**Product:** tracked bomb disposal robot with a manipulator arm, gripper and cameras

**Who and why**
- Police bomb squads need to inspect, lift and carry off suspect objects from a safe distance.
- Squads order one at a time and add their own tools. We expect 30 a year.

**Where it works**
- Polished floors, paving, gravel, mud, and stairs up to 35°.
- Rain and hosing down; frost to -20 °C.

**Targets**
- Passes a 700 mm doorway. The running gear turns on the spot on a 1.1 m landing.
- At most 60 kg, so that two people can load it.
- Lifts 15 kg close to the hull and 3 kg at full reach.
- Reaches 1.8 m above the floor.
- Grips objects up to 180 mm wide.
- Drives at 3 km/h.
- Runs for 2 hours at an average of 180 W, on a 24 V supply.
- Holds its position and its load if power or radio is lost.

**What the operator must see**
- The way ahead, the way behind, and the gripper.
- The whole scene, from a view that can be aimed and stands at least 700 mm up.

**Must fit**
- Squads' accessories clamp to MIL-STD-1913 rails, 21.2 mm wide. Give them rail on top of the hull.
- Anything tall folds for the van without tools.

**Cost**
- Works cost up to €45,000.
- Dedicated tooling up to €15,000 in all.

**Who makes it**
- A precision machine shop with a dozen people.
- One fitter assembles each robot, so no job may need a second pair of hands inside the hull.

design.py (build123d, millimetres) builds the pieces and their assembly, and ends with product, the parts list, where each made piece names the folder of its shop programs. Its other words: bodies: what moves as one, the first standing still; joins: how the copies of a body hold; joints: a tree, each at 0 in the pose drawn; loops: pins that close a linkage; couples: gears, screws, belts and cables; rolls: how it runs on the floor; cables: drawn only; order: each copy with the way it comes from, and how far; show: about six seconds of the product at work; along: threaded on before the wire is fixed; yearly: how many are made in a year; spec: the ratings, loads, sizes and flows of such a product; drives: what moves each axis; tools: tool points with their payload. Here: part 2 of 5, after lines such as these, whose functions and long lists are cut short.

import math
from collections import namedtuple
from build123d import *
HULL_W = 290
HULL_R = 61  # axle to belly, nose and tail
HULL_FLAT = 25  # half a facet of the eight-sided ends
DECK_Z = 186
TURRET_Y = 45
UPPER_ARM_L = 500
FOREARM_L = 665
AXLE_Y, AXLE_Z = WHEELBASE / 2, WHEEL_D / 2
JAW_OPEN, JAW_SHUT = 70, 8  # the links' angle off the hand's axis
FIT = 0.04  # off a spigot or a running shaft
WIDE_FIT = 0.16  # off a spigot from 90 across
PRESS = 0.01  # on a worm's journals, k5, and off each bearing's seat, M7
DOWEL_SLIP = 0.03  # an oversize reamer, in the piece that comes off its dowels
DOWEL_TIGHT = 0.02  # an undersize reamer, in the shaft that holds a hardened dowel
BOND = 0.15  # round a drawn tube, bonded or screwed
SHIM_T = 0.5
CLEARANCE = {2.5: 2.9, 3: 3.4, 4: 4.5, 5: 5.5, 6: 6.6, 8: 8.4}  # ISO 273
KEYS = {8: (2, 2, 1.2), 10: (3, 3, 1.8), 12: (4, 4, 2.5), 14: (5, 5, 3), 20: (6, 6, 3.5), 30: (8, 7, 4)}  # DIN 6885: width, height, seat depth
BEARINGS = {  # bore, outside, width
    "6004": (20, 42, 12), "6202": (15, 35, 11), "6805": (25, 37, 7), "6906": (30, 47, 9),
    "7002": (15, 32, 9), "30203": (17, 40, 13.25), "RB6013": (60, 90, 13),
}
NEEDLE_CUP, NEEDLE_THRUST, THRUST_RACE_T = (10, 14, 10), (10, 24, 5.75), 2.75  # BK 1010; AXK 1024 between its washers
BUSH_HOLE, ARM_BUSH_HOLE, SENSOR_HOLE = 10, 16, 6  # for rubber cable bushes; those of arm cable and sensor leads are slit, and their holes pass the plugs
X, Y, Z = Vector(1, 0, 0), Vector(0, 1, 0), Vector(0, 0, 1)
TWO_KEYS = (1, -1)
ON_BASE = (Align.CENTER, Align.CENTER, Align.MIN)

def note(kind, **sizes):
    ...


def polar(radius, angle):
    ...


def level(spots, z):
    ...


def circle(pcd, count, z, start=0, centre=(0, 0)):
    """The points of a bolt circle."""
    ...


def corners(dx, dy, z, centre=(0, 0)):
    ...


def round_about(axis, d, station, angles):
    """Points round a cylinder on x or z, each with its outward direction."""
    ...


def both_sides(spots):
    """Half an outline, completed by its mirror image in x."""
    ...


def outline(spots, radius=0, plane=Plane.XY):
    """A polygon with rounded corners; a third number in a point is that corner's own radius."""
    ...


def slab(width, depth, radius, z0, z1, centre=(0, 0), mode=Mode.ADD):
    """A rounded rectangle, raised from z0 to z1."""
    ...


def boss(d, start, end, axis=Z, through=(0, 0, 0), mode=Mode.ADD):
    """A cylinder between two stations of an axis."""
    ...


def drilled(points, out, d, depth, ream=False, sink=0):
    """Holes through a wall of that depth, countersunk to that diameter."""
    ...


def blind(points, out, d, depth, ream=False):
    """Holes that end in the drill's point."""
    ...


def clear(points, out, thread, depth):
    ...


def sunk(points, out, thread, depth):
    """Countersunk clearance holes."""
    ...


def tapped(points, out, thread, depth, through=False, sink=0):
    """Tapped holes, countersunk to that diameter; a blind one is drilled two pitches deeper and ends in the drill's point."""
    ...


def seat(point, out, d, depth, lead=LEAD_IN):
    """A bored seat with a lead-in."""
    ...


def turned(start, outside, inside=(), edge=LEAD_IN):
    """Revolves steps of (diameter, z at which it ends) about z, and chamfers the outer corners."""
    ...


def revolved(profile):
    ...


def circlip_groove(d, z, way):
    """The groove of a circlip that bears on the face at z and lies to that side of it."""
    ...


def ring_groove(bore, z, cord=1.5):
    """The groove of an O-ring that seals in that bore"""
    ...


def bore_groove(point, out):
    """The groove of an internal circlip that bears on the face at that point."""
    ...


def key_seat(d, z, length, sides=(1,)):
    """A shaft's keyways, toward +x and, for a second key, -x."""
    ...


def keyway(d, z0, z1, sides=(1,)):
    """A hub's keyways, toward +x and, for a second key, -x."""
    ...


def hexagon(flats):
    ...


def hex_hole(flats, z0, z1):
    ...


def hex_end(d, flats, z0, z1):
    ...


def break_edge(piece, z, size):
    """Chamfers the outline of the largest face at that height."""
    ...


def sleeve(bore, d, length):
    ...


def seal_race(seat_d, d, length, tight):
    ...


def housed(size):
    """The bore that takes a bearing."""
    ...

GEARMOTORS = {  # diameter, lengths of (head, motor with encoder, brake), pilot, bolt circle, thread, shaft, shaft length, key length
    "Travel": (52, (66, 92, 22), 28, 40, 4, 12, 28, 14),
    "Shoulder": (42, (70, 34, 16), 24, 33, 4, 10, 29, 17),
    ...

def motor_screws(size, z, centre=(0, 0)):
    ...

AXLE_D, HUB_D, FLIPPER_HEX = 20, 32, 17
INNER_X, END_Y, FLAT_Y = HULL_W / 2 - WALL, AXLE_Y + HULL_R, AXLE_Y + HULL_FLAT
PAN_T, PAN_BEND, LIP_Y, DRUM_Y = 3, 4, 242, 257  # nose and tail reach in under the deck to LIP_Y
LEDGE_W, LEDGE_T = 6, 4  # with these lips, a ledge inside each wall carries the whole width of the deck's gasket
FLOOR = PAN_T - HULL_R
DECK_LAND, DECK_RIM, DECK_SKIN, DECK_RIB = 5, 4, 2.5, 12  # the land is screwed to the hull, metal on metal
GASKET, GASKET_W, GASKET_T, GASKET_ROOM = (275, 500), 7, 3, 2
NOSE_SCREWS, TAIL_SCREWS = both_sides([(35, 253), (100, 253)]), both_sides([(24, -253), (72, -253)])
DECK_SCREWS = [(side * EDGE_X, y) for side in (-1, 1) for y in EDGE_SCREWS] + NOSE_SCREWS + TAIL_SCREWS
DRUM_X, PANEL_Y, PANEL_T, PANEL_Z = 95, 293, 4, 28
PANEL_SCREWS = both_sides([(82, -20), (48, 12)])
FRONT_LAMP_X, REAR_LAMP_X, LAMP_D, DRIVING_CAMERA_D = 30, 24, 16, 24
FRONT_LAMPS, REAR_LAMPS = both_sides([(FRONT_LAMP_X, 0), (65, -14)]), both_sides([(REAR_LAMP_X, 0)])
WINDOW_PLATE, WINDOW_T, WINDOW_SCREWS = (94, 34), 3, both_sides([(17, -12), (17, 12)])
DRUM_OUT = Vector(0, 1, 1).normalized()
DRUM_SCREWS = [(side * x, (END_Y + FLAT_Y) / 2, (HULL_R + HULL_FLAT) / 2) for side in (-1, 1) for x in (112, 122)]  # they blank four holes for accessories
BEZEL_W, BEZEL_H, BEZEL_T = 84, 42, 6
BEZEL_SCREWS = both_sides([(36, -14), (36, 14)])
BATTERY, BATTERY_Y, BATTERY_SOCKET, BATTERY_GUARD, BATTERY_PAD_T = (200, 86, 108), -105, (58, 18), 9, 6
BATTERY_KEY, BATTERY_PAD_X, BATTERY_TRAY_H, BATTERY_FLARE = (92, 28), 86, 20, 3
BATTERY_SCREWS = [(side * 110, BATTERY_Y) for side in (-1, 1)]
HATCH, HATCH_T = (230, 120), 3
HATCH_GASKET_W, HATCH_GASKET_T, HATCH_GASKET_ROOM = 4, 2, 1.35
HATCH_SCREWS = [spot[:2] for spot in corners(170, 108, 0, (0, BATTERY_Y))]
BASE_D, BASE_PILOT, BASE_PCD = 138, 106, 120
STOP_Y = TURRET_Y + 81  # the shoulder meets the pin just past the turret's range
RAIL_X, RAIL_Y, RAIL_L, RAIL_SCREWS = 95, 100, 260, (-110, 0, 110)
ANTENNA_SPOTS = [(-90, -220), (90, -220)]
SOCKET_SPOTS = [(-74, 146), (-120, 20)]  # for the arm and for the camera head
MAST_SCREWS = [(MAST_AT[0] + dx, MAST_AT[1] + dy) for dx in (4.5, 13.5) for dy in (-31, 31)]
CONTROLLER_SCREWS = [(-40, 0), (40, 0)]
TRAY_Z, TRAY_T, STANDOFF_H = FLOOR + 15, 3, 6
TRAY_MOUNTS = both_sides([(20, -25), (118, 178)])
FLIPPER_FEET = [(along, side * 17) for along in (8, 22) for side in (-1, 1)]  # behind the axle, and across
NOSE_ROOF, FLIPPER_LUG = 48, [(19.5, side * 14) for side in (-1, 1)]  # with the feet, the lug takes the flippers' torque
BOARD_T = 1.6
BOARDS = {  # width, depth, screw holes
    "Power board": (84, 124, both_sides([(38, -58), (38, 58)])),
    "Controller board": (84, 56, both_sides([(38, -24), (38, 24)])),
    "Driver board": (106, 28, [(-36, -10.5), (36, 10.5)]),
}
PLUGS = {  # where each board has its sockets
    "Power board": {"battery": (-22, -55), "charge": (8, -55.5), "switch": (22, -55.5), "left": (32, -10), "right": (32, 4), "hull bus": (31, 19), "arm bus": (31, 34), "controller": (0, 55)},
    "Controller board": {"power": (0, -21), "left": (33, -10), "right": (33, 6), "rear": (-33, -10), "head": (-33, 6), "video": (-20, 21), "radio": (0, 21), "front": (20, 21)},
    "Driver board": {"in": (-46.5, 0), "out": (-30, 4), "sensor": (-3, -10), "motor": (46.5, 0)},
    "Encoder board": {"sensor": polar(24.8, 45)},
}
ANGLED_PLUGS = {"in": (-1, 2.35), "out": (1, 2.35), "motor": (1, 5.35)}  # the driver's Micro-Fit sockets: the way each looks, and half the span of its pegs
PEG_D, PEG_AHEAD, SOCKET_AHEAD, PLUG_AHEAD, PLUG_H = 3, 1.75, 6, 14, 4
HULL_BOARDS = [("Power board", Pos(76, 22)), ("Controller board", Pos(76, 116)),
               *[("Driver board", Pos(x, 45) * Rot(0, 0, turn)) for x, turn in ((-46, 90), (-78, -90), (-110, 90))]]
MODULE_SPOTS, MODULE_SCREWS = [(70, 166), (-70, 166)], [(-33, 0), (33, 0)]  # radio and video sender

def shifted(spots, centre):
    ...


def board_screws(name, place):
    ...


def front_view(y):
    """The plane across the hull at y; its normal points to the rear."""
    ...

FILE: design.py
def make_nose():
    with BuildPart() as nose:
        extrude(outline([(LIP_Y, -HULL_R), (FLAT_Y, -HULL_R), (END_Y, -HULL_FLAT), (END_Y, HULL_R), (LIP_Y, HULL_R)], plane=Plane.YZ), INNER_X, both=True)
        for side in (-1, 1):  # a drum round each axle, and a valley between it and the gable
            end = Plane.YZ.offset(side * INNER_X)
            extrude(outline([(FLAT_Y, HULL_R), (END_Y, HULL_FLAT), (END_Y, HULL_R)], plane=end), side * (DRUM_X - INNER_X), mode=Mode.SUBTRACT)
            extrude(outline([(side * 45, HULL_R), (side * DRUM_X, HULL_R), (side * DRUM_X, 11, 5.5)], plane=front_view(END_Y)), END_Y - FLAT_Y, mode=Mode.SUBTRACT)
            extrude(outline([(FLAT_Y + 1, -55), (END_Y - 3, -23), (END_Y - 3, 23), (FLAT_Y + 1, 55)], 6, end), -side * 37, mode=Mode.SUBTRACT)
        extrude(outline(both_sides([(DRUM_X, -HULL_R), (DRUM_X, HULL_R)]), plane=front_view(END_Y)), END_Y - PANEL_Y, mode=Mode.SUBTRACT)
        extrude(outline(both_sides([(DRUM_X, -80), (DRUM_X, -20), (70, -3)]), 8, front_view(END_Y)), 16, mode=Mode.SUBTRACT)  # arch under the gable
        extrude(outline(both_sides([(INNER_X, FLOOR), (INNER_X, NOSE_ROOF)]), plane=front_view(LIP_Y)), LIP_Y - DRUM_Y, mode=Mode.SUBTRACT)
        for y, sill in ((261, -56), (265, -53), (267, -51), (270, -48), (273, -45), (277, -40), (PANEL_Y - 4, 1)):  # the room steps up behind the chin
            extrude(outline(both_sides([(DRUM_X - 4, sill), (DRUM_X - 4, 11), (54, NOSE_ROOF)]) if sill < 0 else both_sides([(101, sill), (54, NOSE_ROOF)]), 7, front_view(y)), y - LIP_Y, mode=Mode.SUBTRACT)
        drilled([(side * 115, DRUM_Y, 0) for side in (-1, 1)], -Y, 20, 4)  # vents the drums
        drilled([(0, PANEL_Y, PANEL_Z)], Y, DRIVING_CAMERA_D + 1, 4)
        drilled([(x, PANEL_Y, PANEL_Z + z) for x, z in FRONT_LAMPS], Y, LAMP_D + 1, 4)
        tapped([(x, PANEL_Y, PANEL_Z + z) for x, z in PANEL_SCREWS], Y, 3, 4, through=True)
        tapped(level(NOSE_SCREWS, HULL_R), Z, 4, 9)
        sunk([(x, AXLE_Y + ahead, HULL_R) for ahead, x in FLIPPER_LUG], Z, 5, HULL_R - NOSE_ROOF)
        tapped(DRUM_SCREWS, DRUM_OUT, 3, 4, through=True)
    return nose.part


def camera_holes(lamps, screws, thick):
    seat((0, 0, thick), Z, DRIVING_CAMERA_D, thick)
    for spot in lamps:
        seat((*spot, thick), Z, LAMP_D, thick)
    clear(level(screws, thick), Z, 3, thick)


def make_front_panel():
    with BuildPart() as panel:
        extrude(outline(both_sides([(45, -24), (68, -29), (91, -29), (91, -15), (44, 31)]), 6), PANEL_T)
        break_edge(panel, PANEL_T, 1)
        camera_holes(FRONT_LAMPS, PANEL_SCREWS, PANEL_T)
        tapped(level(WINDOW_SCREWS, PANEL_T), Z, 3, PANEL_T, through=True)
    return panel.part


def make_window_plate():
    with BuildPart() as plate:  # guards the camera and the inner lamps
        with BuildSketch():
            SlotOverall(*WINDOW_PLATE)
            Circle(DRIVING_CAMERA_D / 2 + 2, mode=Mode.SUBTRACT)
            with Locations(both_sides([(FRONT_LAMP_X, 0)])):
                Circle(LAMP_D / 2 + 1.5, mode=Mode.SUBTRACT)
        extrude(amount=WINDOW_T)
        clear(level(WINDOW_SCREWS, WINDOW_T), Z, 3, WINDOW_T)
    return plate.part


def make_rear_bezel():
    with BuildPart() as bezel:
        slab(BEZEL_W, BEZEL_H, 6, 0, BEZEL_T)
        break_edge(bezel, BEZEL_T, 1.5)
        camera_holes(REAR_LAMPS, BEZEL_SCREWS, BEZEL_T)
    return bezel.part


def battery_opening(z0, z1, margin=0, mode=Mode.SUBTRACT):
    slab(BATTERY[0] + 4 + 2 * margin, BATTERY[1] + 4 + 2 * margin, 7 + margin, z0, z1, (0, BATTERY_Y), mode)


def gasket_frame(z, play=0):
    with BuildSketch(Plane.XY.offset(z)) as frame:
        RectangleRounded(*[size - 2 * play for size in GASKET], 4)
        RectangleRounded(*[size - 2 * (GASKET_W - play) for size in GASKET], 2, mode=Mode.SUBTRACT)
    return frame.sketch


def make_deck():
    with BuildPart() as deck:
        slab(HULL_W, 2 * FLAT_Y, 3, -DECK_LAND, 0)
        break_edge(deck, 0, 0.6)
        slab(*GASKET, 4, -DECK_LAND, -DECK_RIM, mode=Mode.SUBTRACT)
        extrude(gasket_frame(-DECK_LAND), GASKET_ROOM, mode=Mode.SUBTRACT)
        with BuildSketch(Plane.XY.offset(-DECK_RIM)):  # a ribbed bed under turret, rails and mast
            with Locations((0, 92)):
                RectangleRounded(2 * (INNER_X - LEDGE_W - 1), 260, 10)
            with Locations(HATCH_SCREWS):
                Circle(5)
        extrude(amount=DECK_RIM - DECK_RIB)
        pockets = [(168, 78, (0, 173)), *[(22, length, (side * 113, y)) for side in (-1, 1) for length, y in ((76, 175), (26, -16))], (22, 118, (113, 68))]
        for width, length, centre in pockets:
            slab(width, length, 8, -DECK_RIB, -DECK_RIM if width > 100 else -DECK_SKIN, centre, Mode.SUBTRACT)
        slab(150, 70, 10, -DECK_RIM, -DECK_SKIN, (0, -205), Mode.SUBTRACT)
        battery_opening(-DECK_RIM, 0)
        battery_opening(-HATCH_GASKET_ROOM, 0, HATCH_GASKET_W)
        seat((0, TURRET_Y, 0), Z, BASE_PILOT, DECK_RIB)
        tapped(circle(BASE_PCD, 6, 0, 0, (0, TURRET_Y)), Z, 6, DECK_RIB, through=True)
        tapped([(side * RAIL_X, RAIL_Y + y, 0) for side in (-1, 1) for y in RAIL_SCREWS], Z, 4, DECK_RIB, through=True)
        tapped(level(MAST_SCREWS, 0), Z, 5, DECK_RIB, through=True)
        tapped([(*MAST_SWITCH_AT, 0)], Z, 6, DECK_RIB, through=True)
        tapped([(0, STOP_Y, 0)], Z, 8, DECK_RIB, through=True)
        tapped(level(HATCH_SCREWS, 0), Z, 4, 8)
        tapped(level(ANTENNA_SPOTS + SOCKET_SPOTS[:1], 0), Z, 12, DECK_RIM, through=True)
        tapped(level(SOCKET_SPOTS[1:], 0), Z, 12, DECK_RIB, through=True)
        clear(level(DECK_SCREWS, 0), Z, 4, DECK_LAND)
    return deck.part


def make_deck_gasket():
    with BuildPart() as gasket:  # closed-cell EPDM, inside the screws, squeezed by a third
        extrude(gasket_frame(0, 0.2), GASKET_T)
    return gasket.part


def make_battery_hatch():
    with BuildPart() as hatch:
        slab(*HATCH, 8, 0, HATCH_T, (0, BATTERY_Y))
        clear(level(HATCH_SCREWS, HATCH_T), Z, 4, HATCH_T)
    return hatch.part


def make_hatch_gasket():
    with BuildPart() as gasket:
        battery_opening(0, HATCH_GASKET_T, HATCH_GASKET_W - 0.2, Mode.ADD)
        battery_opening(0, HATCH_GASKET_T)
    return gasket.part


def make_flipper_shim():
    with BuildPart() as shim:  # chosen to bring the gearbox in line with the front axles
        slab(30, 46, 3, 0, SHIM_T, (15, 0))
        clear(level(FLIPPER_FEET, SHIM_T), Z, 4, SHIM_T)
    return shim.part


def make_clinch_nut():
    with BuildPart() as nut:
        turned(-1.4, [(5.4, 0), (7.9, 7.1)], [(4, 5.3), (0, 7.1)], edge=0)
    return nut.part


def make_battery_tray():
    width, depth, _ = BATTERY
    with BuildPart() as tray:  # its mouth is wider than the deck's opening
        slab(width + 2 * BATTERY_FLARE + 2.4, depth + 2 * BATTERY_FLARE + 2.4, 10.2, 0, BATTERY_TRAY_H)
        slab(width + 30, 14, 5, 0, 12)
        slab(width + 0.6, depth + 0.6, 6.3, 3, BATTERY_TRAY_H, mode=Mode.SUBTRACT)
        for z, play in ((BATTERY_TRAY_H - 10, 0.3), (BATTERY_TRAY_H, BATTERY_FLARE)):
            with BuildSketch(Plane.XY.offset(z)):
                RectangleRounded(width + 2 * play, depth + 2 * play, 6 + play)
        loft(mode=Mode.SUBTRACT)
        slab(width - 30, depth - 30, 6, 0, 3, mode=Mode.SUBTRACT)
        with Locations((*BATTERY_KEY, 3)):  # the pack seats only one way round
            Cone(4, 2.5, 9, align=ON_BASE)
        drilled([(x, 0, 0) for x, _ in BATTERY_SCREWS], -Z, 2.3, 12)
    return tray.part


def make_battery():
    width, depth, height = BATTERY
    with BuildPart() as pack:
        slab(width, depth, 6, 0, height)
        slab(20, depth - 6, 2, height, height + 2)  # lifting strap, over the centre of mass
        for side in (-1, 1):  # the ends of its case guard the plug
            slab(width - 2 * BATTERY_PAD_X, depth, 6, height, height + BATTERY_GUARD, (side * BATTERY_PAD_X, 0))
        boss(10, 0, 10, through=(*BATTERY_KEY, 0), mode=Mode.SUBTRACT)
        slab(14, 7, 2, height - 7, height, BATTERY_SOCKET, Mode.SUBTRACT)
    return pack.part


def make_battery_plug():
    with BuildPart() as plug:  # XT60
        slab(16, 24, 3, 0, 9, (0, 6))
        slab(14, 7, 2, -6.5, 0)
    return plug.part


def make_battery_pad():
    with BuildPart() as pad:
        slab(24, 76, 6, 0, BATTERY_PAD_T)  # under the hatch; the pack squeezes it by a third
    return pad.part


def make_board_tray():
    spots = [spot for name, place in HULL_BOARDS for spot in board_screws(name, place)]
    spots += [spot for centre in MODULE_SPOTS for spot in shifted(MODULE_SCREWS, centre)]
    with BuildPart() as tray:  # forked round the shoulder and flipper motors
        extrude(outline(both_sides([(128, -44), (128, 188), (28, 188), (28, 0)]), 5), TRAY_T)
        clear(level(TRAY_MOUNTS, TRAY_T), Z, 4, TRAY_T)
        tapped(level(spots, TRAY_T), Z, 3, TRAY_T, through=True)
    return tray.part


def board(name, pegs=()):
    width, depth, holes = BOARDS[name]
    with BuildPart() as piece:
        slab(width, depth, 2, 0, BOARD_T)
        drilled(level(holes, BOARD_T), Z, 3.2, BOARD_T)
        if pegs:
            drilled(level(pegs, BOARD_T), Z, PEG_D, BOARD_T)
    return piece.part


def make_power_board():
    return board("Power board")


def make_controller_board():
    return board("Controller board")


def make_driver_board():
    return board("Driver board", [peg for name, (way, half) in ANGLED_PLUGS.items() for peg in shifted([(way * PEG_AHEAD, -half), (way * PEG_AHEAD, half)], PLUGS["Driver board"][name])])


def make_standoff():
    with BuildPart() as standoff:
        extrude(outline(hexagon(5.5)), STANDOFF_H)
        boss(3, -4, 0)
        boss(3, 0.6, STANDOFF_H, mode=Mode.SUBTRACT)
    return standoff.part


def make_tray_damper():
    with BuildPart() as damper:
        turned(0, [(15, TRAY_Z - FLOOR)], [(4, 4), (0, 11), (4, TRAY_Z - FLOOR)], edge=0)
    return damper.part


def module(width, depth, height, screws):
    """A bought electronics case on a base plate with ears."""
    with BuildPart() as case:
        slab(width + 20, depth, 3, 0, 3)
        slab(width, depth, 3, 3, height)
        clear(level(screws, 3), Z, 3, 3)
    return case.part


def make_traction_controller():
    return module(70, 38, 18, CONTROLLER_SCREWS)


def make_radio():
    return module(56, 36, 16, MODULE_SCREWS)


def make_video_sender():
    return module(56, 36, 20, MODULE_SCREWS)


def make_driving_camera():
    with BuildPart() as camera:
        turned(-17, [(DRIVING_CAMERA_D - 0.1, 0), (DRIVING_CAMERA_D + 3, 3)], [(0, -3), (10, 1), (20, 3)])
    return camera.part


def make_driving_lamp():
    with BuildPart() as lamp:
        turned(-14, [(LAMP_D - 0.1, 0), (LAMP_D + 2, 2)], [(0, 0), (13, 2)])
    return lamp.part


def make_disc(d, thick):
    with BuildPart() as disc:
        boss(d, 0, thick)
    return disc.part


def make_main_switch():
    with BuildPart() as switch:
        turned(-22, [(16, 0), (24, 4), (19, 9)])
        slab(19, 6, 2, 9, 17)
    return switch.part


def make_panel_socket():
    with BuildPart() as socket:  # IEC 61076-2, M12
        extrude(outline(hexagon(17)), 4)
        boss(12, -13, 12)
    return socket.part


def make_panel_nut(d):
    with BuildPart() as nut:
        extrude(outline(hexagon(d + 5)), 4)
        boss(d, 0, 4, mode=Mode.SUBTRACT)
    return nut.part


def make_cable_plug():
    with BuildPart() as plug:
        turned(4, [(16, 16), (13, 30), (9, 38)], [(12, 12), (0, 38)])
    return plug.part


def make_socket_cap():
    with BuildPart() as cap:
        turned(4, [(17, 15)], [(12, 12), (0, 15)])
    return cap.part


def make_whip_antenna():
    with BuildPart() as antenna:  # fork, pin and whip are drawn as one, upright
        revolved([(0, -10), (6, -10), (6, 0), (8, 0), (8, 5), (0, 5)])
        extrude(outline([(-5.5, 4), (5.5, 4), (5.5, 19.5, 5.4), (-5.5, 19.5, 5.4)], plane=Plane.XZ), 5.5, both=True)
        slab(14, 6, 1, 7, 20.5, mode=Mode.SUBTRACT)
        boss(4, -4, 4, Y, (0, 0, 14))
        extrude(outline([(-4, 10, 3.9), (4, 10, 3.9), (4, 23), (-4, 23)], plane=Plane.XZ), 2.95, both=True)
        revolved([(0, 22), (5.5, 22), (5.5, 28), (4, 32), (4, 110), (2, 130), (2, 190), (3, 192), (3, 199), (2, 200), (0, 200)])
    return antenna.part


def make_stub_antenna():
    with BuildPart() as antenna:
        revolved([(0, -10), (6, -10), (6, 0), (8, 0), (8, 5), (5.5, 8), (5, 38), (3.5, 40), (0, 40)])
    return antenna.part


def make_deck_rail():
    with BuildPart() as rail:  # MIL-STD-1913
        extrude(outline(both_sides([(7.8, 0), (7.8, 3.4), (10.6, 6.2), (7.8, 9)]), plane=Plane.XZ), RAIL_L / 2, both=True)
        with Locations([(0, y, 6) for y in range(-120, 121, 10) if y not in RAIL_SCREWS]):
            Box(22, 5.2, 3, align=ON_BASE, mode=Mode.SUBTRACT)
        with Locations([(0, y, 6) for y in RAIL_SCREWS]):
            Box(22, 10, 3, align=ON_BASE, mode=Mode.SUBTRACT)
        sunk([(0, y, 6) for y in RAIL_SCREWS], Z, 4, 6)
    return rail.part


# ---------------------------------------------------------------- worm gearboxes
# A gearbox has its wheel on z, its worm along x at y = centres, and its motor toward +x.
Worm = namedtuple("Worm", "name module d thread collar back shoulder end flange bearing bore flange_d")  # thread, back, shoulder, end and motor flange from its middle
Gearbox = namedtuple("Gearbox", "name worm teeth centres face hub room r pcd half key")  # hub and half: half the widths of wheel hub and housing
SMALL_WORM = Worm("Worm", 2, 22.4, 14, 17.2, 18.5, 25.5, 38, 39, "7002", 8, 34)  # diameter quotient 11.2
LARGE_WORM = Worm("Shoulder worm", 2.5, 28, 18, 21.4, 27.5, 27.5, 46, 48, "30203", 10, 44)  # shoulder and elbow
JOINT = Gearbox("Joint", SMALL_WORM, 28, 39, 18, 10, 65, 39, 71.5, 23, 20)  # wrist and flippers
ELBOW = Gearbox("Elbow", LARGE_WORM, 28, 49, 22, 13, 78, 46, 85, 26, 25)
SHOULDER = Gearbox("Shoulder", LARGE_WORM, 32, 54, 22, 13, 88, 51, 95, 26, 25)
TURRET = Gearbox("Turret", SMALL_WORM, 40, 51, 14, 7, 90, 56, 98, 19, 0)
JAW = Gearbox("Jaw", SMALL_WORM, 20, 31, 14, 7, 48, 37, 0, 15, 14)
WORM_FLANK, WORM_PLAY, WHEEL_PLAY = 20, 0.14, 0.14
WHEEL_RIM, WHEEL_WEB = 7, 10  # the unbroken rim under the teeth is 1.2 times their depth or more
WORM_WAY = 27  # round the small worm's thread
THRUST_X = SMALL_WORM.back + NEEDLE_THRUST[2]
TUBE_D, UPPER_TUBE_D, TUBE_WALL = 40, 45, 2
MOTOR_FLANGE_T = 9
MOTOR_X, ELBOW_MOTOR_X = SMALL_WORM.flange + MOTOR_FLANGE_T, LARGE_WORM.flange + MOTOR_FLANGE_T
NECK_D, ELBOW_NECK_D, ELBOW_SPIGOT, NECK_X, NECK_END = 45, 51, 47, 68, 98
SHAFT_D, SHAFT_BEARING, LIP_D = 30, "6906", 42
SHAFT_BEARING_W, KEY_W = BEARINGS[SHAFT_BEARING][2], KEYS[SHAFT_D][0]
Crank = namedtuple("Crank", "name r heel cap_screws face_d recess floor pcd thread screws")  # its floor is screwed to the shaft's face, which lies in its recess
WRIST_CRANK = Crank("Crank", 26, 30, 6, 35, 3, 10, 27.5, 4, 8)
ELBOW_CRANK = Crank("Elbow crank", 31, 32, 8, 49, 5.5, 13, 41, 5, 12)  # friction alone passes 170 N m, more than the elbow's peak
CRANK_Z, CRANK_HALF, CRANK_DOWEL_L, ELBOW_FLANGE_T = 54, 23, 12, 7
CRANK_SEAT, CRANK_END = 28, 80
SHAFT_END, SHAFT_BORE = CRANK_Z - CRANK_HALF + WRIST_CRANK.recess, 18
END_CAP_T, END_CAP_RIM = 3, 6
SENSOR_CAP_PCD, SENSOR_CAP_H, SENSOR_PCD, SENSOR_D, SENSOR_BORE, SENSOR_LEAD_Z = 66, 12, 53, 60, 40, 4.5
SHAFT_TAIL = SENSOR_CAP_H + 1.5  # past the housing, through the seal of the sensor's cap
MAGNET, MAGNET_Z = (32, 38, 4), 4  # above the Hall sensors, where its field along the shaft is strongest
MAGNET_END, MAGNET_STOP, MAGNET_SCREW_Z, FLIPPER_MAGNET_SCREW_Z = MAGNET_Z + MAGNET[2], -2.5, 1.8, 11
TURRET_Z, TURRET_BEARING_Z, TURRET_TOP = 145, 27, 46  # the wheel above the floor; bearing and hub face above the wheel
TURRET_SEAT = TURRET_BEARING_Z + BEARINGS["RB6013"][2]
TURRET_RACE = (66, 70, TURRET_TOP - TURRET_SEAT - 0.2, 0.08)  # seat, outside, length, interference
TURRET_SCREWS = [polar(TURRET.pcd / 2, angle) for angle in (35, 145, 195, 245, 295, 345)]
HUB_SCREWS = [polar(26.5, angle + half) for angle in (-45, -15, 15, 45) for half in (0, 180)]
BASE_TOP, HUB_PILOT, BASE_RING_Z, READER_Z = TURRET_TOP - 1, 45, 35, 14
RING_BACK = 2.5  # from a cover's flange to its O-ring
CHEEK_Z, CHEEK_T, YOKE_HEX = SHOULDER.half + SENSOR_CAP_H + 2.5, 10, 24
SHOULDER_FOOT_R, SHOULDER_FOOT_H = 31, 13
CLUTCH_Z, CLUTCH_KEY_Z, CLUTCH_STUB, CLUTCH_L, CLUTCH_SCREW = 28, 43, 30, 50, (-20, 10, 40.5)
HUB_BORE, HUB_LEAD_WAY = 44, (0, 26)  # for the shoulder's motor and its sensor's lead


def far_end(worm):
    return worm.shoulder + BEARINGS[worm.bearing][2]


def worm_piece(size, tail_d, tail):
    lead, journal, slope = math.pi * size.module, BEARINGS[size.bearing][0] + PRESS, math.tan(math.radians(WORM_FLANK))
    r, root, tip = size.d / 2, size.d / 2 - 1.25 * size.module, size.d / 2 + size.module
    floor, mouth = [(lead / 2 + WORM_PLAY) / 2 + (q - r) * slope for q in (root, tip + 0.3)]
    turns = math.ceil(size.thread / lead + 0.5)
    with BuildPart() as piece:  # single start, right-handed, straight flanks (ZA)
        turned(-tail, [(tail_d, -size.back), (size.collar, -size.thread), (2 * tip, size.thread), (size.collar, size.shoulder), (journal, size.end)],
               [(0, size.end - 2.25 * size.bore), (size.bore, size.end)], edge=0.3)
        with BuildLine(mode=Mode.PRIVATE) as path:
            Helix(lead, lead, r)
        gap = sweep(outline([(root, -floor), (tip + 0.3, -mouth), (tip + 0.3, mouth), (root, floor)], plane=Plane.XZ), path.line, is_frenet=True, mode=Mode.PRIVATE)
        for k in range(-turns, turns):
            add(gap.moved(Pos(0, 0, k * lead)), mode=Mode.SUBTRACT)
        note("helix", lead=lead, root=2 * root, d=2 * tip, tip=2 * floor, z0=-size.thread, z1=size.thread)
        keyway(size.bore, size.end - 1.9 * size.bore, size.end)
    return piece.part


def make_worm():
    return worm_piece(SMALL_WORM, NEEDLE_CUP[0], THRUST_X + NEEDLE_CUP[2] - 1.25)


def make_shoulder_worm():
    return worm_piece(LARGE_WORM, BEARINGS[LARGE_WORM.bearing][0] + PRESS, far_end(LARGE_WORM))


def wheel_tip(box):
    return box.worm.module * (box.teeth + 2.5)


def wheel_flank(box, z, side):
    """The flank that the worm's thread generates at that height of its wheel, from root to rim."""
    module, r = box.worm.module, box.worm.module * box.teeth / 2
    crest = math.sqrt((box.worm.d / 2 + 1.25 * module) ** 2 - z ** 2)

    def reach(q, out):
        """The angle at which a point of the thread, so far out from the worm's axis, crosses the radius q."""
        half = (math.pi * module / 2 + WHEEL_PLAY) / 2 - (math.hypot(out, z) - box.worm.d / 2) * math.tan(math.radians(WORM_FLANK))
        swing = math.acos(min((box.centres - out) / q, 1))
        return (half + side * module / 2 * math.atan2(z, out)) / r + abs(swing - q * math.sin(swing) / r)

    root = box.centres - crest
    radii = [root + (wheel_tip(box) / 2 + 0.2 - root) * k / 6 for k in range(7)]
    angles = [max(reach(q, crest - (q - root) * k / 40) for k in range(41)) for q in radii]
    angles[0] = max(angles[0], 2 * angles[1] - angles[2])
    return [(*polar(q, side * math.degrees(angle)), z) for q, angle in zip(radii, angles)]


def wheel_teeth(box, gaps=None, phase=0):
    """A throated rim, which wraps the worm and bears on it along lines; gap 0 lies phase pitches on from +x."""
    sections = []
    for k in range(5):
        left, right = [wheel_flank(box, (box.face + 0.4) * (k - 2) / 4, side) for side in (1, -1)]
        with BuildLine(mode=Mode.PRIVATE) as section:
            Spline(left)
            Spline(right)
            Line(left[0], right[0])
            RadiusArc(left[-1], right[-1], math.hypot(*left[-1][:2]))
        sections.append(Face(section.wire()))
    gap = loft(sections, mode=Mode.PRIVATE)
    Torus(box.centres, box.worm.d / 2 - box.worm.module, mode=Mode.SUBTRACT)
    add([gap.rotate(Axis.Z, 360 * (k + phase) / box.teeth) for k in gaps or range(box.teeth)], clean=False, mode=Mode.SUBTRACT)


def worm_wheel(box):
    hub, half = box.hub - 0.5, box.face / 2
    with BuildPart() as wheel:
        turned(-box.hub, [(35, -hub), (44, -half), (wheel_tip(box), half), (44, hub), (35, box.hub)], [(SHAFT_D, box.hub)], edge=0)
        for way in (-1, 1):
            seat((0, 0, way * box.hub), Z * way, SHAFT_D, 1)
        keyway(SHAFT_D, -box.hub, box.hub, TWO_KEYS)
        if box is SHOULDER:  # a web between hub and rim
            for z in (-half, WHEEL_WEB / 2):
                with Locations((0, 0, z)):
                    add(sleeve(44, box.worm.module * (box.teeth - 2.5) - 2 * WHEEL_RIM, half - WHEEL_WEB / 2), mode=Mode.SUBTRACT)
        wheel_teeth(box)
    return wheel.part


def make_worm_wheel():
    return worm_wheel(JOINT)


def make_elbow_wheel():
    return worm_wheel(ELBOW)


def make_shoulder_wheel():
    return worm_wheel(SHOULDER)


def make_turret_wheel():
    with BuildPart() as wheel:
        turned(-TURRET.hub, [(wheel_tip(TURRET), TURRET.hub)], [(HUB_BORE, TURRET.hub)], edge=0)
        seat((0, 0, TURRET.hub), Z, 60, TURRET.hub + 2)
        clear(level(HUB_SCREWS, -TURRET.hub), -Z, 4, TURRET.hub - 2)
        drilled([(*HUB_LEAD_WAY, -TURRET.hub)], -Z, SENSOR_HOLE, TURRET.hub - 2)
        wheel_teeth(TURRET)
    return wheel.part


def cap_bore(worm):
    return BEARINGS[worm.bearing][1] if worm is LARGE_WORM else NEEDLE_THRUST[1]


def worm_cap_screws(box):
    return circle(cap_bore(box.worm) + 6.5, 4, 0, 45)


def cap_seat(box, y):
    """The bore from the cap's end, which takes both bearings of the large worm."""
    seat((-box.r, y, 0), -X, cap_bore(box.worm) - PRESS, box.r + (far_end(box.worm) if box.worm is LARGE_WORM else 1 - THRUST_X))
    tapped([(-box.r, y + dy, dz) for dy, dz, _ in worm_cap_screws(box)], -X, 3, 6)


def small_worm_bore(y, cup=0):
    """The small worm's seats, bored from the motor's end; cup is the depth of the needle bearing's, where no cap carries it."""
    size, neck = SMALL_WORM, -SMALL_WORM.thread - 1.5
    seat((size.flange, y, 0), X, housed(size.bearing), size.flange - size.shoulder + 0.5, lead=0)
    seat((size.shoulder - 0.5, y, 0), X, WORM_WAY, size.shoulder - 0.5 - neck, lead=0)
    seat((neck, y, 0), X, NEEDLE_THRUST[1] + (0.4 if cup else 2), THRUST_X + neck, lead=0)
    bore_groove((far_end(size) + SHIM_T, y, 0), X)
    if cup:
        seat((-THRUST_X, y, 0), X, NEEDLE_CUP[1] - 2 * PRESS, cup, lead=0)


def motor_socket(worm, y, mouth, d=TUBE_D):
    """The socket of the neck or tube, and the motor flange's seat behind it."""
    seat((mouth, y, 0), X, d + BOND, mouth - worm.flange - MOTOR_FLANGE_T)
    seat((worm.flange + MOTOR_FLANGE_T, y, 0), X, worm.flange_d, MOTOR_FLANGE_T, lead=0)


def flange_screws(worm, y, half, hole=sunk):
    for side in (-1, 1):
        hole([(worm.flange + MOTOR_FLANGE_T / 2, y, side * half)], Z * side, 4, half - worm.flange_d / 2 + 0.5)


def wheel_room(box, capped=True, lead=0):
    """lead is the angle at which the sensor's lead leaves."""
    seat((0, 0, box.half), Z, box.room, box.half + box.hub)
    seat((0, 0, -box.hub), Z, housed(SHAFT_BEARING), SHAFT_BEARING_W)
    seat((0, 0, -box.half), -Z, LIP_D, box.half - box.hub - SHAFT_BEARING_W)
    tapped(circle(box.pcd, 6, box.half), Z, 3, 6)
    tapped(circle(SENSOR_PCD, 2, -box.half, lead + 90), -Z, 2.5, 5.5)
    if capped:
        tapped(circle(SENSOR_CAP_PCD, 4, -box.half, 45), -Z, 3, 6.5)


def round_back(box, x0, x1):
    """Rounds the housing over the worm."""
    with BuildSketch(Plane.YZ.offset(x0)) as waste:
        with Locations((box.centres, 0)):
            Rectangle(40, 2 * box.half + 4, align=(Align.MIN, Align.CENTER))
            Circle(box.half, mode=Mode.SUBTRACT)
    extrude(waste.sketch, x1 - x0, mode=Mode.SUBTRACT)


def necked_housing(box, neck_d, socket_d):
    heel = Vector(NECK_X, box.centres - box.half - 2)
    tangent = math.degrees(math.atan2(heel.Y, heel.X) - math.acos(box.r / heel.length))
    with BuildSketch() as plan:
        Circle(box.r)
        Polygon((-box.r, 0), polar(box.r, tangent), (heel.X, heel.Y), (NECK_X, box.centres + box.half + 1), (-box.r, box.centres + box.half + 1), align=None)
    extrude(plan.sketch, box.half, both=True)
    round_back(box, -box.r, NECK_X)
    boss(neck_d, NECK_X, NECK_END, X, (0, box.centres, 0))
    wheel_room(box)
    cap_seat(box, box.centres)
    motor_socket(box.worm, box.centres, NECK_END, socket_d)
    flange_screws(box.worm, box.centres, box.half)


def make_joint_housing():
    with BuildPart() as housing:
        necked_housing(JOINT, NECK_D, TUBE_D)
        small_worm_bore(JOINT.centres)
    return housing.part


def make_elbow_housing():
    with BuildPart() as housing:
        necked_housing(ELBOW, ELBOW_NECK_D, ELBOW_SPIGOT)
        seat((LARGE_WORM.flange, ELBOW.centres, 0), X, 33, LARGE_WORM.flange - far_end(LARGE_WORM) + 1, lead=0)
    return housing.part


def make_flipper_housing():
    box, sole, lug = JOINT, -FLOOR - SHIM_T, SHIM_T - NOSE_ROOF
    chin = [(1, sole), (-3, 54.5, 8.5), (-23, 54.5), (-30, 47.5, 8.5), (-34.3, 47.5)]  # cut back to clear the nose
    with BuildPart() as housing:
        with BuildSketch():
            Circle(box.r)
            add(outline([polar(box.r, 174), polar(box.r, 193), (-29, lug), (-10, lug), polar(box.r, -65), polar(box.r, -24), (MOTOR_X, 12), (MOTOR_X, sole), *chin]))
        extrude(amount=box.half, both=True)
        wheel_room(box, capped=False)
        seat((MOTOR_X, box.centres, 0), X, box.worm.flange_d, MOTOR_FLANGE_T)
        small_worm_bore(box.centres, cup=13)
        flange_screws(box.worm, box.centres, box.half)
        tapped([(along, sole, z) for along, z in FLIPPER_FEET], Y, 4, 8)
        tapped([(-ahead, lug, z) for ahead, z in FLIPPER_LUG], -Y, 5, 9.5)
    return housing.part

def make_shoulder_housing():
    box, foot_r, foot_h = SHOULDER, SHOULDER_FOOT_R, SHOULDER_FOOT_H
    with BuildPart() as housing:
        with BuildSketch():
            Circle(box.r)
            Rectangle(2 * box.r, box.centres + foot_r + 1, align=(Align.CENTER, Align.MIN))
        extrude(amount=box.half, both=True)
        round_back(box, -box.r, box.r - foot_h)
        with BuildSketch(Plane.YZ.offset(box.r)):  # the foot follows the turret's hub
            with Locations((box.centres, 0)):
                Rectangle(40, 2 * box.half + 4, align=(Align.MIN, Align.CENTER))
                Circle(foot_r, mode=Mode.SUBTRACT)
        extrude(amount=-foot_h, mode=Mode.SUBTRACT)
        wheel_room(box, lead=90)
        slab(60, 14, 6, -foot_r, 2 - box.half, (box.r, box.centres), Mode.SUBTRACT)  # way for the sensor's lead
        cap_seat(box, box.centres)
        seat((box.r, box.centres, 0), X, HUB_PILOT, 2.5)
        seat((box.r - 2.5, box.centres, 0), X, 33, box.r - 2.5 - far_end(box.worm), lead=0)
        tapped([(box.r, box.centres + y, z) for y, z in HUB_SCREWS], X, 4, 8)
    return housing.part


def gear_cover(box):
    top = box.half + 3
    with BuildPart() as cover:
        turned(box.hub, [(53, box.half - 2 * RING_BACK), (box.room - FIT, box.half), (2 * box.r - 0.4, top)], [(housed(SHAFT_BEARING), box.hub + SHAFT_BEARING_W), (LIP_D, top)])
        ring_groove(box.room, box.half - RING_BACK)
        clear(circle(box.pcd, 6, top), Z, 3, 3)
    return cover.part


def make_joint_cover():
    return gear_cover(JOINT)


def make_elbow_cover():
    return gear_cover(ELBOW)


def make_shoulder_cover():
    return gear_cover(SHOULDER)


def worm_cap(box):
    """It bears on the large worm's roller bearing, or carries the small worm's needle bearings."""
    d = cap_bore(box.worm)
    if box.worm is LARGE_WORM:
        reach, hollow = box.r - far_end(box.worm) - SHIM_T, (33, -1)
    else:
        reach = box.r - THRUST_X
        hollow = (NEEDLE_CUP[1] - 2 * PRESS, NEEDLE_CUP[2] - reach)
    with BuildPart() as cap:
        turned(-reach, [(d - PRESS - FIT, 0), (d + 13, 3)], [hollow, (0, 3)])
        ring_groove(d, -RING_BACK)
        clear(worm_cap_screws(box), -Z, 3, 3)
    return cap.part


def make_worm_cap():
    return worm_cap(JOINT)


def make_elbow_worm_cap():
    return worm_cap(ELBOW)


def make_shoulder_worm_cap():
    return worm_cap(SHOULDER)


def make_gripper_worm_cap():
    return worm_cap(JAW)


def motor_flange(worm, motor):
    pilot, thread = GEARMOTORS[motor][2], GEARMOTORS[motor][4]
    with BuildPart() as flange:
        turned(0, [(worm.flange_d - FIT, MOTOR_FLANGE_T)], [(pilot, MOTOR_FLANGE_T)], edge=0.3)
        sunk(motor_screws(motor, MOTOR_FLANGE_T), Z, thread, MOTOR_FLANGE_T)
        for side in (-1, 1):
            tapped([(0, side * worm.flange_d / 2, MOTOR_FLANGE_T / 2)], Y * side, 4, (worm.flange_d - pilot) / 2 + 0.5, through=True)
    return flange.part


def make_motor_flange():
    return motor_flange(SMALL_WORM, "Joint")


def make_elbow_motor_flange():
    return motor_flange(LARGE_WORM, "Elbow")


def crank_holes(size, z):
    """The two dowels of a crank, and the screws between them."""
    spots = circle(size.pcd, size.screws + 2, z, 90)
    dowels = spots[::len(spots) // 2]
    return dowels, [spot for spot in spots if spot not in dowels]


def crank_shaft(box, outside, inside=()):
    """The arm's cable turns freely in its bore, and is gripped only by the bush at the crank's end."""
    shoulder = box.hub + SHAFT_BEARING_W
    turned(-box.half - SHAFT_TAIL, [(SHAFT_D, shoulder), *outside], [(SHAFT_BORE, SHAFT_END - 5), (ARM_BUSH_HOLE, SHAFT_END), *inside], edge=0.6)
    circlip_groove(SHAFT_D, -shoulder, -1)
    key_seat(SHAFT_D, 0, box.key + KEY_W, TWO_KEYS)


def make_pitch_shaft():
    dowels, screws = crank_holes(WRIST_CRANK, SHAFT_END)
    with BuildPart() as shaft:
        crank_shaft(JOINT, [(WRIST_CRANK.face_d - FIT, SHAFT_END)])
        tapped(screws, Z, WRIST_CRANK.thread, 8)
        blind(dowels, Z, 4 - DOWEL_TIGHT, 8, ream=True)
    return shaft.part


def make_elbow_shaft():
    end = CRANK_Z - CRANK_HALF + ELBOW_CRANK.recess
    dowels, screws = crank_holes(ELBOW_CRANK, end)
    with BuildPart() as shaft:
        crank_shaft(ELBOW, [(35 - FIT, end - ELBOW_FLANGE_T), (ELBOW_CRANK.face_d - FIT, end)], [(ARM_BUSH_HOLE + 6, end)])
        tapped(screws, Z, ELBOW_CRANK.thread, ELBOW_FLANGE_T, through=True)
        drilled(dowels, Z, 4 - DOWEL_TIGHT, ELBOW_FLANGE_T, ream=True)
    return shaft.part


def make_clutch_sleeve():
    shoulder, end = JOINT.hub + SHAFT_BEARING_W, CLUTCH_Z + CLUTCH_STUB
    with BuildPart() as shaft:
        turned(0.2 - JOINT.half, [(SHAFT_D, shoulder), (35 - FIT, CLUTCH_Z), (SHAFT_D, end)], [(AXLE_D, end)])
        circlip_groove(SHAFT_D, -shoulder, -1)
        for z in (0, CLUTCH_KEY_Z):
            key_seat(SHAFT_D, z, JOINT.key + KEY_W, TWO_KEYS)
    return shaft.part


def make_shoulder_shaft():
    end = CHEEK_Z + CHEEK_T - 2
    with BuildPart() as shaft:
        turned(-end, [(SHAFT_D, end)], [(16, end)])
        key_seat(SHAFT_D, 0, SHOULDER.key + KEY_W, TWO_KEYS)
        for way in (-1, 1):
            circlip_groove(SHAFT_D, way * (SHOULDER.hub + SHAFT_BEARING_W), way)
            hex_end(SHAFT_D, YOKE_HEX, way * CHEEK_Z, way * end)
    return shaft.part


def make_slip_clutch():
    keyed = CLUTCH_STUB + 0.5
    with BuildPart() as clutch:  # keyed hub, friction pack and clamping hub are drawn as one
        turned(0, [(46, 16), (64, 28), (58, 31), (64, CLUTCH_L)], [(SHAFT_D + FIT, keyed), (AXLE_D, CLUTCH_L)])
        keyway(SHAFT_D, 0, keyed, TWO_KEYS)
        with Locations((0, 0, 31)):  # the slit of its clamping hub
            Box(35, 1.5, CLUTCH_L, align=(Align.MAX, Align.CENTER, Align.MIN), mode=Mode.SUBTRACT)
        boss(14, 0, 25, Y, CLUTCH_SCREW, Mode.SUBTRACT)
        clear([CLUTCH_SCREW], Y, 8, 10)
        tapped([CLUTCH_SCREW], Y, 8, 40, through=True)
    return clutch.part


def make_sensor_cap():
    with BuildPart() as cap:
        turned(0, [(73, SENSOR_CAP_H)], [(SENSOR_D + 0.6, SENSOR_CAP_H - 3), (LIP_D, SENSOR_CAP_H)])
        clear(circle(SENSOR_CAP_PCD, 4, SENSOR_CAP_H, 45), Z, 3, SENSOR_CAP_H)
        drilled([(36.5, 0, SENSOR_LEAD_Z)], X, SENSOR_HOLE, 7)
    return cap.part


def make_magnet_carrier():
    bore, d, _ = MAGNET
    with BuildPart() as piece:  # it stops on the shaft's circlip, and comes off with its magnet
        turned(MAGNET_STOP, [(d, MAGNET_Z), (bore - 0.1, MAGNET_END)], [(SHAFT_D + FIT, MAGNET_END)], edge=0.3)
        tapped([(0, d / 2, MAGNET_SCREW_Z)], Y, 3, 4.5, through=True)
    return piece.part


def make_flipper_magnet_carrier():
    (bore, d, _), end = MAGNET, FLIPPER_MAGNET_SCREW_Z + 3.5
    with BuildPart() as piece:  # it rides on the clutch sleeve's end, and is screwed to the cross shaft once that is in
        turned(MAGNET_STOP, [(d, MAGNET_Z), (bore - 0.1, end)], [(SHAFT_D + 0.1, 0), (AXLE_D, end)], edge=0.3)
        tapped([(0, bore / 2, FLIPPER_MAGNET_SCREW_Z)], Y, 3, 6.5, through=True)
    return piece.part


def make_encoder_board():
    with BuildPart() as piece:
        boss(SENSOR_D, 0, BOARD_T)
        boss(SENSOR_BORE, 0, BOARD_T, mode=Mode.SUBTRACT)
        drilled(circle(SENSOR_PCD, 2, BOARD_T, 90), Z, 2.7, BOARD_T)
    return piece.part


def make_turret_base():
    deck, under = DECK_Z - TURRET_Z, TURRET.half + 0.2
    with BuildPart() as base:
        turned(under, [(BASE_PILOT - WIDE_FIT, deck), (BASE_D, BASE_TOP)], [(housed("RB6013"), TURRET_SEAT), (78, BASE_TOP)])
        ring_groove(BASE_PILOT, BASE_RING_Z, 2)
        sunk(circle(BASE_PCD, 6, BASE_TOP, 30), Z, 6, BASE_TOP - deck)
        tapped(level(TURRET_SCREWS, under), -Z, 4, 11)
    return base.part


def make_turret_hub():
    start, top = -1.8, TURRET_TOP + 2
    with BuildPart() as hub:  # the shoulder motor hangs in it
        turned(start, [(60, TURRET_SEAT), (TURRET_RACE[0], TURRET_TOP), (HUB_PILOT - FIT, top)], [(HUB_BORE, TURRET_SEAT), (GEARMOTORS["Shoulder"][2], top)])
        sunk(motor_screws("Shoulder", top), Z, 4, top - TURRET_SEAT)
        clear(level(HUB_SCREWS, start), -Z, 4, TURRET_TOP - start)
        drilled([(*HUB_LEAD_WAY, start)], -Z, SENSOR_HOLE, TURRET_TOP - start)
    return hub.part


def make_turret_seal_race():
    return seal_race(*TURRET_RACE)


def make_turret_spacer():
    with BuildPart() as spacer:
        turned(TURRET.hub, [(66, TURRET_BEARING_Z)], [(60.1, TURRET_BEARING_Z)])
    return spacer.part


def make_turret_case():
    box, back = TURRET, 70
    with BuildPart() as case:  # its spigot clamps the outer ring of the turret bearing
        extrude(outline([(-box.r, -box.r, 55), (box.r, -box.r, 55), (box.r, back), (-30, back, 6), (-box.r, 30, 30)]), box.half, both=True)
        boss(90 - WIDE_FIT, box.half, TURRET_BEARING_Z)
        seat((0, 0, -box.half), -Z, box.room, box.half + box.hub + 2)
        boss(82, 0, TURRET_BEARING_Z, mode=Mode.SUBTRACT)
        seat((box.r, box.centres, 0), X, box.worm.flange_d, box.r - box.worm.flange)
        small_worm_bore(box.centres, cup=NEEDLE_CUP[2])
        flange_screws(box.worm, box.centres, box.half, clear)
        clear(level(TURRET_SCREWS, -box.half), -Z, 4, 2 * box.half)
        tapped([(0, -box.r, READER_Z)], -Y, 6, 16, through=True)
    return case.part


def make_turret_pan():
    with BuildPart() as pan:
        boss(2 * TURRET.r - 2, 0, 2)
        boss(60, 0, 2, mode=Mode.SUBTRACT)
        clear(level(TURRET_SCREWS, 2), Z, 4, 2)
    return pan.part


def barrel_sensor(length):
    with BuildPart() as sensor:
        boss(6, -length, 0)
        extrude(outline(hexagon(8)), 6)
    return sensor.part


def make_turret_reader():
    return barrel_sensor(19)


def make_stop_pin():
    with BuildPart() as pin:
        turned(-11, [(8, 0), (14, 18)])
        extrude(outline(hexagon(6), plane=Plane.XY.offset(18)), -4, mode=Mode.SUBTRACT)
    return pin.part


# ---------------------------------------------------------------- arm
# A link has its origin on the joint that carries it, x along its tube and z to the right.
YOKE_X, YOKE_END, YOKE_SEAT, YOKE_MOUTH, YOKE_HALF, CHEEK_R = 98, 118, 143, 190, 26, 28  # the fork stands wider than the tube, round the worm gear
YOKE_SCREWS, YOKE_DOWELS = [[((YOKE_X + YOKE_END) / 2, side * y) for side in (-1, 1)] for y in (7.5, 19)]
UPPER_BORE, TUBE_BORE = UPPER_TUBE_D - 2 * TUBE_WALL, TUBE_D - 2 * TUBE_WALL
CORNERWISE, NUT_RING_L, NUT_RING_T, TUBE_SCREW_X = (45, 135, 225, 315), 22, 6, 15
ELBOW_NECK_SEAT, ELBOW_NECK_END, ELBOW_BUSH_X = 200, 250, 187  # from the elbow
WRIST_NECK_SEAT, WRIST_NECK_END, WRIST_BUSH_X = 195, 235, 178  # from the wrist
ELBOW_NECK_BORE = LARGE_WORM.flange_d + 0.2  # each motor is drawn out through its neck, flange and all
UPPER_MOUTH, FOREARM_MOUTH = UPPER_ARM_L - ELBOW_NECK_SEAT, FOREARM_L - WRIST_NECK_SEAT  # where the tubes end
UPPER_BUSH_X, HAND_BUSH_X = 132, 88
UPPER_COLLAR_X, FOREARM_COLLARS, HAND_COLLAR_X = 215, (380, 540), 260
UPPER_SLED_X, FOREARM_SLED_X, FOREARM_DRIVERS, SLED_DROP, SLED_FOOT = 223, 393, (-288, -144, 0), 5, 11
SLED_START, SLED_LAP, SLED_T, SLED_PLAY = -56, 15, 1.5, 0.15
COLLAR_W, COLLAR_PAD, COLLAR_LUG, PAD_SCREWS = 12, 9, 18, (-5.5, 5.5)
ROLL_X, ROLL_END = 170, 268
ROLL_MOTOR_X, ROLL_PLATE_T, ROLL_BEARINGS = 190, 10, (229, 259)  # the bearings stand wide, since they take the wrist's torque as a couple
ROLL_SCREW_X, ROLL_SCREWS = ROLL_MOTOR_X + ROLL_PLATE_T / 2, (0, 90, 180)
SLIP_RING_X, SLIP_RING_L = ROLL_MOTOR_X + ROLL_PLATE_T + 2, 22
ROLL_CABLE_Y, SPINDLE_CABLE_Y = -15.2, 8.5  # the jaw motor's cable passes the roll motor, and the spindle's bearings
GRIPPER_NECK_END, GRIPPER_SCREW_X, GRIPPER_BACK, GRIPPER_HALF, GRIPPER_COVER_T = 84, 71, 32, 44, 1.5
GRIPPER_COVER_SCREWS = [spot[:2] for spot in corners(50, 23, 0)]
JAW_LINK_L, LINK_T, LINK_Z, JAW_HEX, LINK_PIN_D = 125, 4, 15.5, 10, 6
GUIDE_PIVOT = (25, -10.5)  # ahead of the driven pivot, and inward
SECTOR_PHASE = 0.25  # so that one sector meshes on either side of the worm
SECTOR_GAPS = range(6, 15)
FINGER_L, PAD_L, PAD_T, FINGER_HOLES = 117, 50, 7, (84, 102)
PAD_VEE = (30, 5)  # width and depth: a pipe lies on four lines
FINGER_CRANK = round(JAW.centres + polar(JAW_LINK_L, JAW_SHUT)[1] - PAD_T, 1)
HAND_CAMERA_D, HAND_CAMERA_L, HAND_CAMERA_X, CAMERA_COLLAR_X, BAR_T = 52, 90, 295, 320, 4


def tube(d, length, *holes):
    """Each row of holes is (diameter, station, angles)."""
    with BuildPart() as piece:
        boss(d, 0, length)
        boss(d - 2 * TUBE_WALL, 0, length, mode=Mode.SUBTRACT)
        note("tube", d=d, wall=TUBE_WALL, length=length)
        for size, station, angles in holes:
            for point, out in round_about(Z, d, station, angles):
                drilled([point], out, size, TUBE_WALL + 1)
    return piece.part


def make_upper_arm_tube():
    length = UPPER_MOUTH - YOKE_SEAT
    return tube(UPPER_TUBE_D, length, (CLEARANCE[5], length - TUBE_SCREW_X, CORNERWISE))


def make_forearm_tube():
    length = FOREARM_MOUTH - CRANK_SEAT
    return tube(TUBE_D, length, *[(CLEARANCE[5], x, CORNERWISE) for x in (TUBE_SCREW_X, length - TUBE_SCREW_X)])


def make_hand_tube():
    return tube(TUBE_D, ROLL_MOTOR_X + ROLL_PLATE_T - CRANK_SEAT, (BUSH_HOLE, HAND_BUSH_X - CRANK_SEAT, [0]), (CLEARANCE[5], TUBE_SCREW_X, CORNERWISE),
                (CLEARANCE[4], ROLL_SCREW_X - CRANK_SEAT, [angle - 90 for angle in ROLL_SCREWS]))


def nut_ring(bore):
    with BuildPart() as ring:  # the screws of a crank or neck clamp the tube's wall against it
        turned(0, [(bore - BOND, NUT_RING_L)], [(bore - 2 * NUT_RING_T, NUT_RING_L)])
        for point, out in round_about(Z, bore - BOND, TUBE_SCREW_X, CORNERWISE):
            tapped([point], out, 5, 6.5, through=True)
    return ring.part


def make_nut_ring():
    return nut_ring(TUBE_BORE)


def make_upper_nut_ring():
    return nut_ring(UPPER_BORE)


def make_yoke_plug():
    with BuildPart() as plug:
        turned(-1.5, [(UPPER_BORE + 3, 0), (UPPER_BORE + 0.5, 8)], [(0, 1), (UPPER_BORE - 4, 8)])
    return plug.part


def cap_pilot(size):
    return 2 * (size.r - END_CAP_RIM)


def cap_screws(size, z):
    return circle(2 * size.r - END_CAP_RIM, size.cap_screws, z, 180 / size.cap_screws)


def make_yoke_cheek():
    with BuildPart() as cheek:
        extrude(outline([(-CHEEK_R, -CHEEK_R - 1, CHEEK_R), (YOKE_END, -YOKE_HALF, 6), (YOKE_END, YOKE_HALF, 6), (-CHEEK_R, CHEEK_R + 1, CHEEK_R)]), CHEEK_T)
        break_edge(cheek, CHEEK_T, 1.5)
        slab(59, 26, 12.5, 0, CHEEK_T, (62.5, 0), Mode.SUBTRACT)
        seat((0, 0, CHEEK_T), Z, cap_pilot(WRIST_CRANK), 1.7)
        hex_hole(YOKE_HEX, 0, CHEEK_T)
        tapped(cap_screws(WRIST_CRANK, CHEEK_T), Z, 3, CHEEK_T, through=True)
        sunk(level(YOKE_SCREWS, CHEEK_T), Z, 6, CHEEK_T)
        drilled(level(YOKE_DOWELS, CHEEK_T), Z, 6 + DOWEL_SLIP, CHEEK_T, ream=True)
    return cheek.part


def make_yoke_block():
    with BuildPart() as block:  # z along the tube
        slab(2 * CHEEK_Z, 2 * YOKE_HALF, 2, YOKE_X, YOKE_END)
        boss(ELBOW_NECK_D, YOKE_END, YOKE_MOUTH)
        break_edge(block, YOKE_MOUTH, 1)
        seat((0, 0, YOKE_MOUTH), Z, UPPER_TUBE_D + BOND, YOKE_MOUTH - YOKE_SEAT)
        seat((0, 0, YOKE_X), -Z, UPPER_BORE, YOKE_SEAT - YOKE_X + 1)
        drilled([(-ELBOW_NECK_D / 2, 0, UPPER_BUSH_X)], -X, ARM_BUSH_HOLE, 8)
        for side in (-1, 1):
            tapped([(side * CHEEK_Z, y, z) for z, y in YOKE_SCREWS], X * side, 6, 11.6)
            blind([(side * CHEEK_Z, y, z) for z, y in YOKE_DOWELS], X * side, 6, 12, ream=True)
    return block.part


def end_cap(size, bore=0):
    with BuildPart() as cap:
        turned(-1.5, [(cap_pilot(size) - FIT, 0), (2 * size.r + 0.6, END_CAP_T)], [(cap_pilot(size) - 5, 0), (bore, END_CAP_T)])
        clear(cap_screws(size, END_CAP_T), Z, 3, END_CAP_T)
    return cap.part


def make_crank_cap():
    return end_cap(WRIST_CRANK)


def make_elbow_crank_cap():
    return end_cap(ELBOW_CRANK)


def make_yoke_cap():
    return end_cap(WRIST_CRANK, ARM_BUSH_HOLE)


def make_elbow_neck():
    with BuildPart() as neck:
        turned(ELBOW_MOTOR_X, [(ELBOW_SPIGOT, NECK_END + 0.5), (ELBOW_NECK_D - 2, ELBOW_NECK_SEAT - 2), (ELBOW_NECK_D, ELBOW_NECK_END)],
               [(ELBOW_NECK_BORE, ELBOW_NECK_SEAT), (UPPER_TUBE_D + BOND, ELBOW_NECK_END)])
        drilled([(0, ELBOW_NECK_D / 2 - 1, ELBOW_NECK_SEAT - SLED_FOOT)], Y, 3.2, 3)
        drilled([(ELBOW_NECK_D / 2 - 1, 0, ELBOW_BUSH_X)], X, ARM_BUSH_HOLE, 5)
        for point, out in round_about(Z, ELBOW_NECK_D, ELBOW_NECK_SEAT + TUBE_SCREW_X, CORNERWISE):
            clear([point], out, 5, 3.5)
    return neck.part


def make_wrist_neck():
    with BuildPart() as neck:
        turned(MOTOR_X, [(TUBE_D, WRIST_NECK_SEAT - 5), (NECK_D, WRIST_NECK_END)],
               [(TUBE_BORE, NECK_END + 30), (TUBE_BORE - 1, NECK_END + 40), (TUBE_BORE, WRIST_NECK_SEAT), (TUBE_D + BOND, WRIST_NECK_END)])
        drilled([(0, -TUBE_D / 2, WRIST_NECK_SEAT - SLED_FOOT)], -Y, 3.2, 3)
        drilled([(TUBE_D / 2, 0, WRIST_BUSH_X)], X, ARM_BUSH_HOLE, 5)
        for point, out in round_about(Z, NECK_D, WRIST_NECK_SEAT + TUBE_SCREW_X, CORNERWISE):
            clear([point], out, 5, 3)
    return neck.part


def crank(size):
    floor, heel = size.floor - CRANK_HALF, Vector(size.heel, NECK_D / 2 + 1)  # the heel swings clear of the gear cover's screw heads
    tangent = math.degrees(math.atan2(heel.Y, heel.X) + math.acos(size.r / heel.length))
    dowels, screws = crank_holes(size, size.recess - CRANK_HALF)
    with BuildPart() as piece:
        with BuildSketch():
            Circle(size.r)
            Polygon(polar(size.r, -tangent), (heel.X, -heel.Y), (heel.X, heel.Y), polar(size.r, tangent), align=None)
        extrude(amount=CRANK_HALF, both=True)
        boss(NECK_D, heel.X, CRANK_END, X)
        seat((CRANK_END, 0, 0), X, TUBE_D + BOND, CRANK_END - CRANK_SEAT)
        seat((0, 0, CRANK_HALF), Z, cap_pilot(size), CRANK_HALF - floor)
        seat((0, 0, -CRANK_HALF), -Z, size.face_d, size.recess)
        drilled([(0, 0, floor)], Z, ARM_BUSH_HOLE + 4.5, size.floor)
        drilled([(CRANK_SEAT, 0, 0)], X, 20, 11)
        clear(screws, -Z, size.thread, size.floor - size.recess)
        drilled(dowels, -Z, 4 + DOWEL_SLIP, size.floor - size.recess, ream=True)
        tapped(cap_screws(size, CRANK_HALF), Z, 3, 6)
        for point, out in round_about(X, NECK_D, CRANK_SEAT + TUBE_SCREW_X, CORNERWISE):
            clear([point], out, 5, 3)
    return piece.part


def make_crank():
    return crank(WRIST_CRANK)


def make_elbow_crank():
    return crank(ELBOW_CRANK)


def collar(d):
    r = d / 2
    with BuildPart() as piece:  # a split clamp with a pad for cameras and tools
        with BuildSketch() as plan:
            Circle(r + 4)
            Rectangle(20, r + COLLAR_PAD, align=(Align.CENTER, Align.MIN))
            Rectangle(COLLAR_LUG, r + 14, align=(Align.CENTER, Align.MAX))
            fillet([corner for corner in plan.vertices() if abs(corner.X) < 11], 2.2)
            Circle(r, mode=Mode.SUBTRACT)
            Rectangle(4, r + 15, align=(Align.CENTER, Align.MAX), mode=Mode.SUBTRACT)
        extrude(amount=COLLAR_W / 2, both=True)
        tapped([(x, r + COLLAR_PAD, 0) for x in PAD_SCREWS], Y, 4, 5)
        clear([(COLLAR_LUG / 2, -r - 8.5, 0)], X, 4, 7)
        tapped([(-COLLAR_LUG / 2, -r - 8.5, 0)], -X, 4, 7, through=True)
    return piece.part


def make_arm_collar():
    return collar(UPPER_TUBE_D)


def make_forearm_collar():
    return collar(TUBE_D)


def make_camera_collar():
    return collar(HAND_CAMERA_D)


def shell(r, start, end, top, thick=SLED_T):
    """What a tube along x has below top."""
    with BuildSketch(Plane.YZ.offset(start)) as section:
        Circle(r)
        Circle(r - thick, mode=Mode.SUBTRACT)
        with Locations((0, top)):
            Rectangle(3 * r, 2 * r, align=(Align.CENTER, Align.MIN), mode=Mode.SUBTRACT)
    extrude(section.sketch, end - start)


def trough(r, start, end, drivers):
    """It slides in an arm's tube, and carries driver boards."""
    screws = [spot for x in drivers for spot in board_screws("Driver board", Pos(x, 0))]
    shell(r, start, end, 2)
    for spot in screws:
        boss(6.5, -r, -SLED_DROP, through=(*spot, 0))
    boss(2 * r, start, end, X, mode=Mode.INTERSECT)
    drilled(level(screws, -SLED_DROP), Z, 2.3, r)


def sled(bore, neck_bore, mouth):
    """Its tail carries the nut ring at the tube's mouth and is screwed into the joint's neck, so that all is plugged in the open."""
    r, tail, ring, foot = bore / 2 - SLED_PLAY, bore / 2 - NUT_RING_T - 0.1, mouth - NUT_RING_L, mouth + SLED_FOOT
    with BuildPart() as piece:
        trough(r, SLED_START, ring, [0])
        shell(r, ring - SLED_T, ring, 2, r - tail + SLED_T)
        shell(tail, ring, foot + 5, -tail / 2)
        boss(7, -neck_bore / 2, SLED_T + 1 - tail, through=(foot, 0, 0))
        boss(neck_bore - 0.1, SLED_START, foot + 5, X, mode=Mode.INTERSECT)
        drilled([(foot, 0, -SLED_DROP)], Z, 2.3, r)
    return piece.part


def make_upper_arm_sled():
    return sled(UPPER_BORE, ELBOW_NECK_BORE, UPPER_MOUTH - UPPER_SLED_X)


def make_forearm_sled():
    return sled(TUBE_BORE, TUBE_BORE, FOREARM_MOUTH - FOREARM_SLED_X)
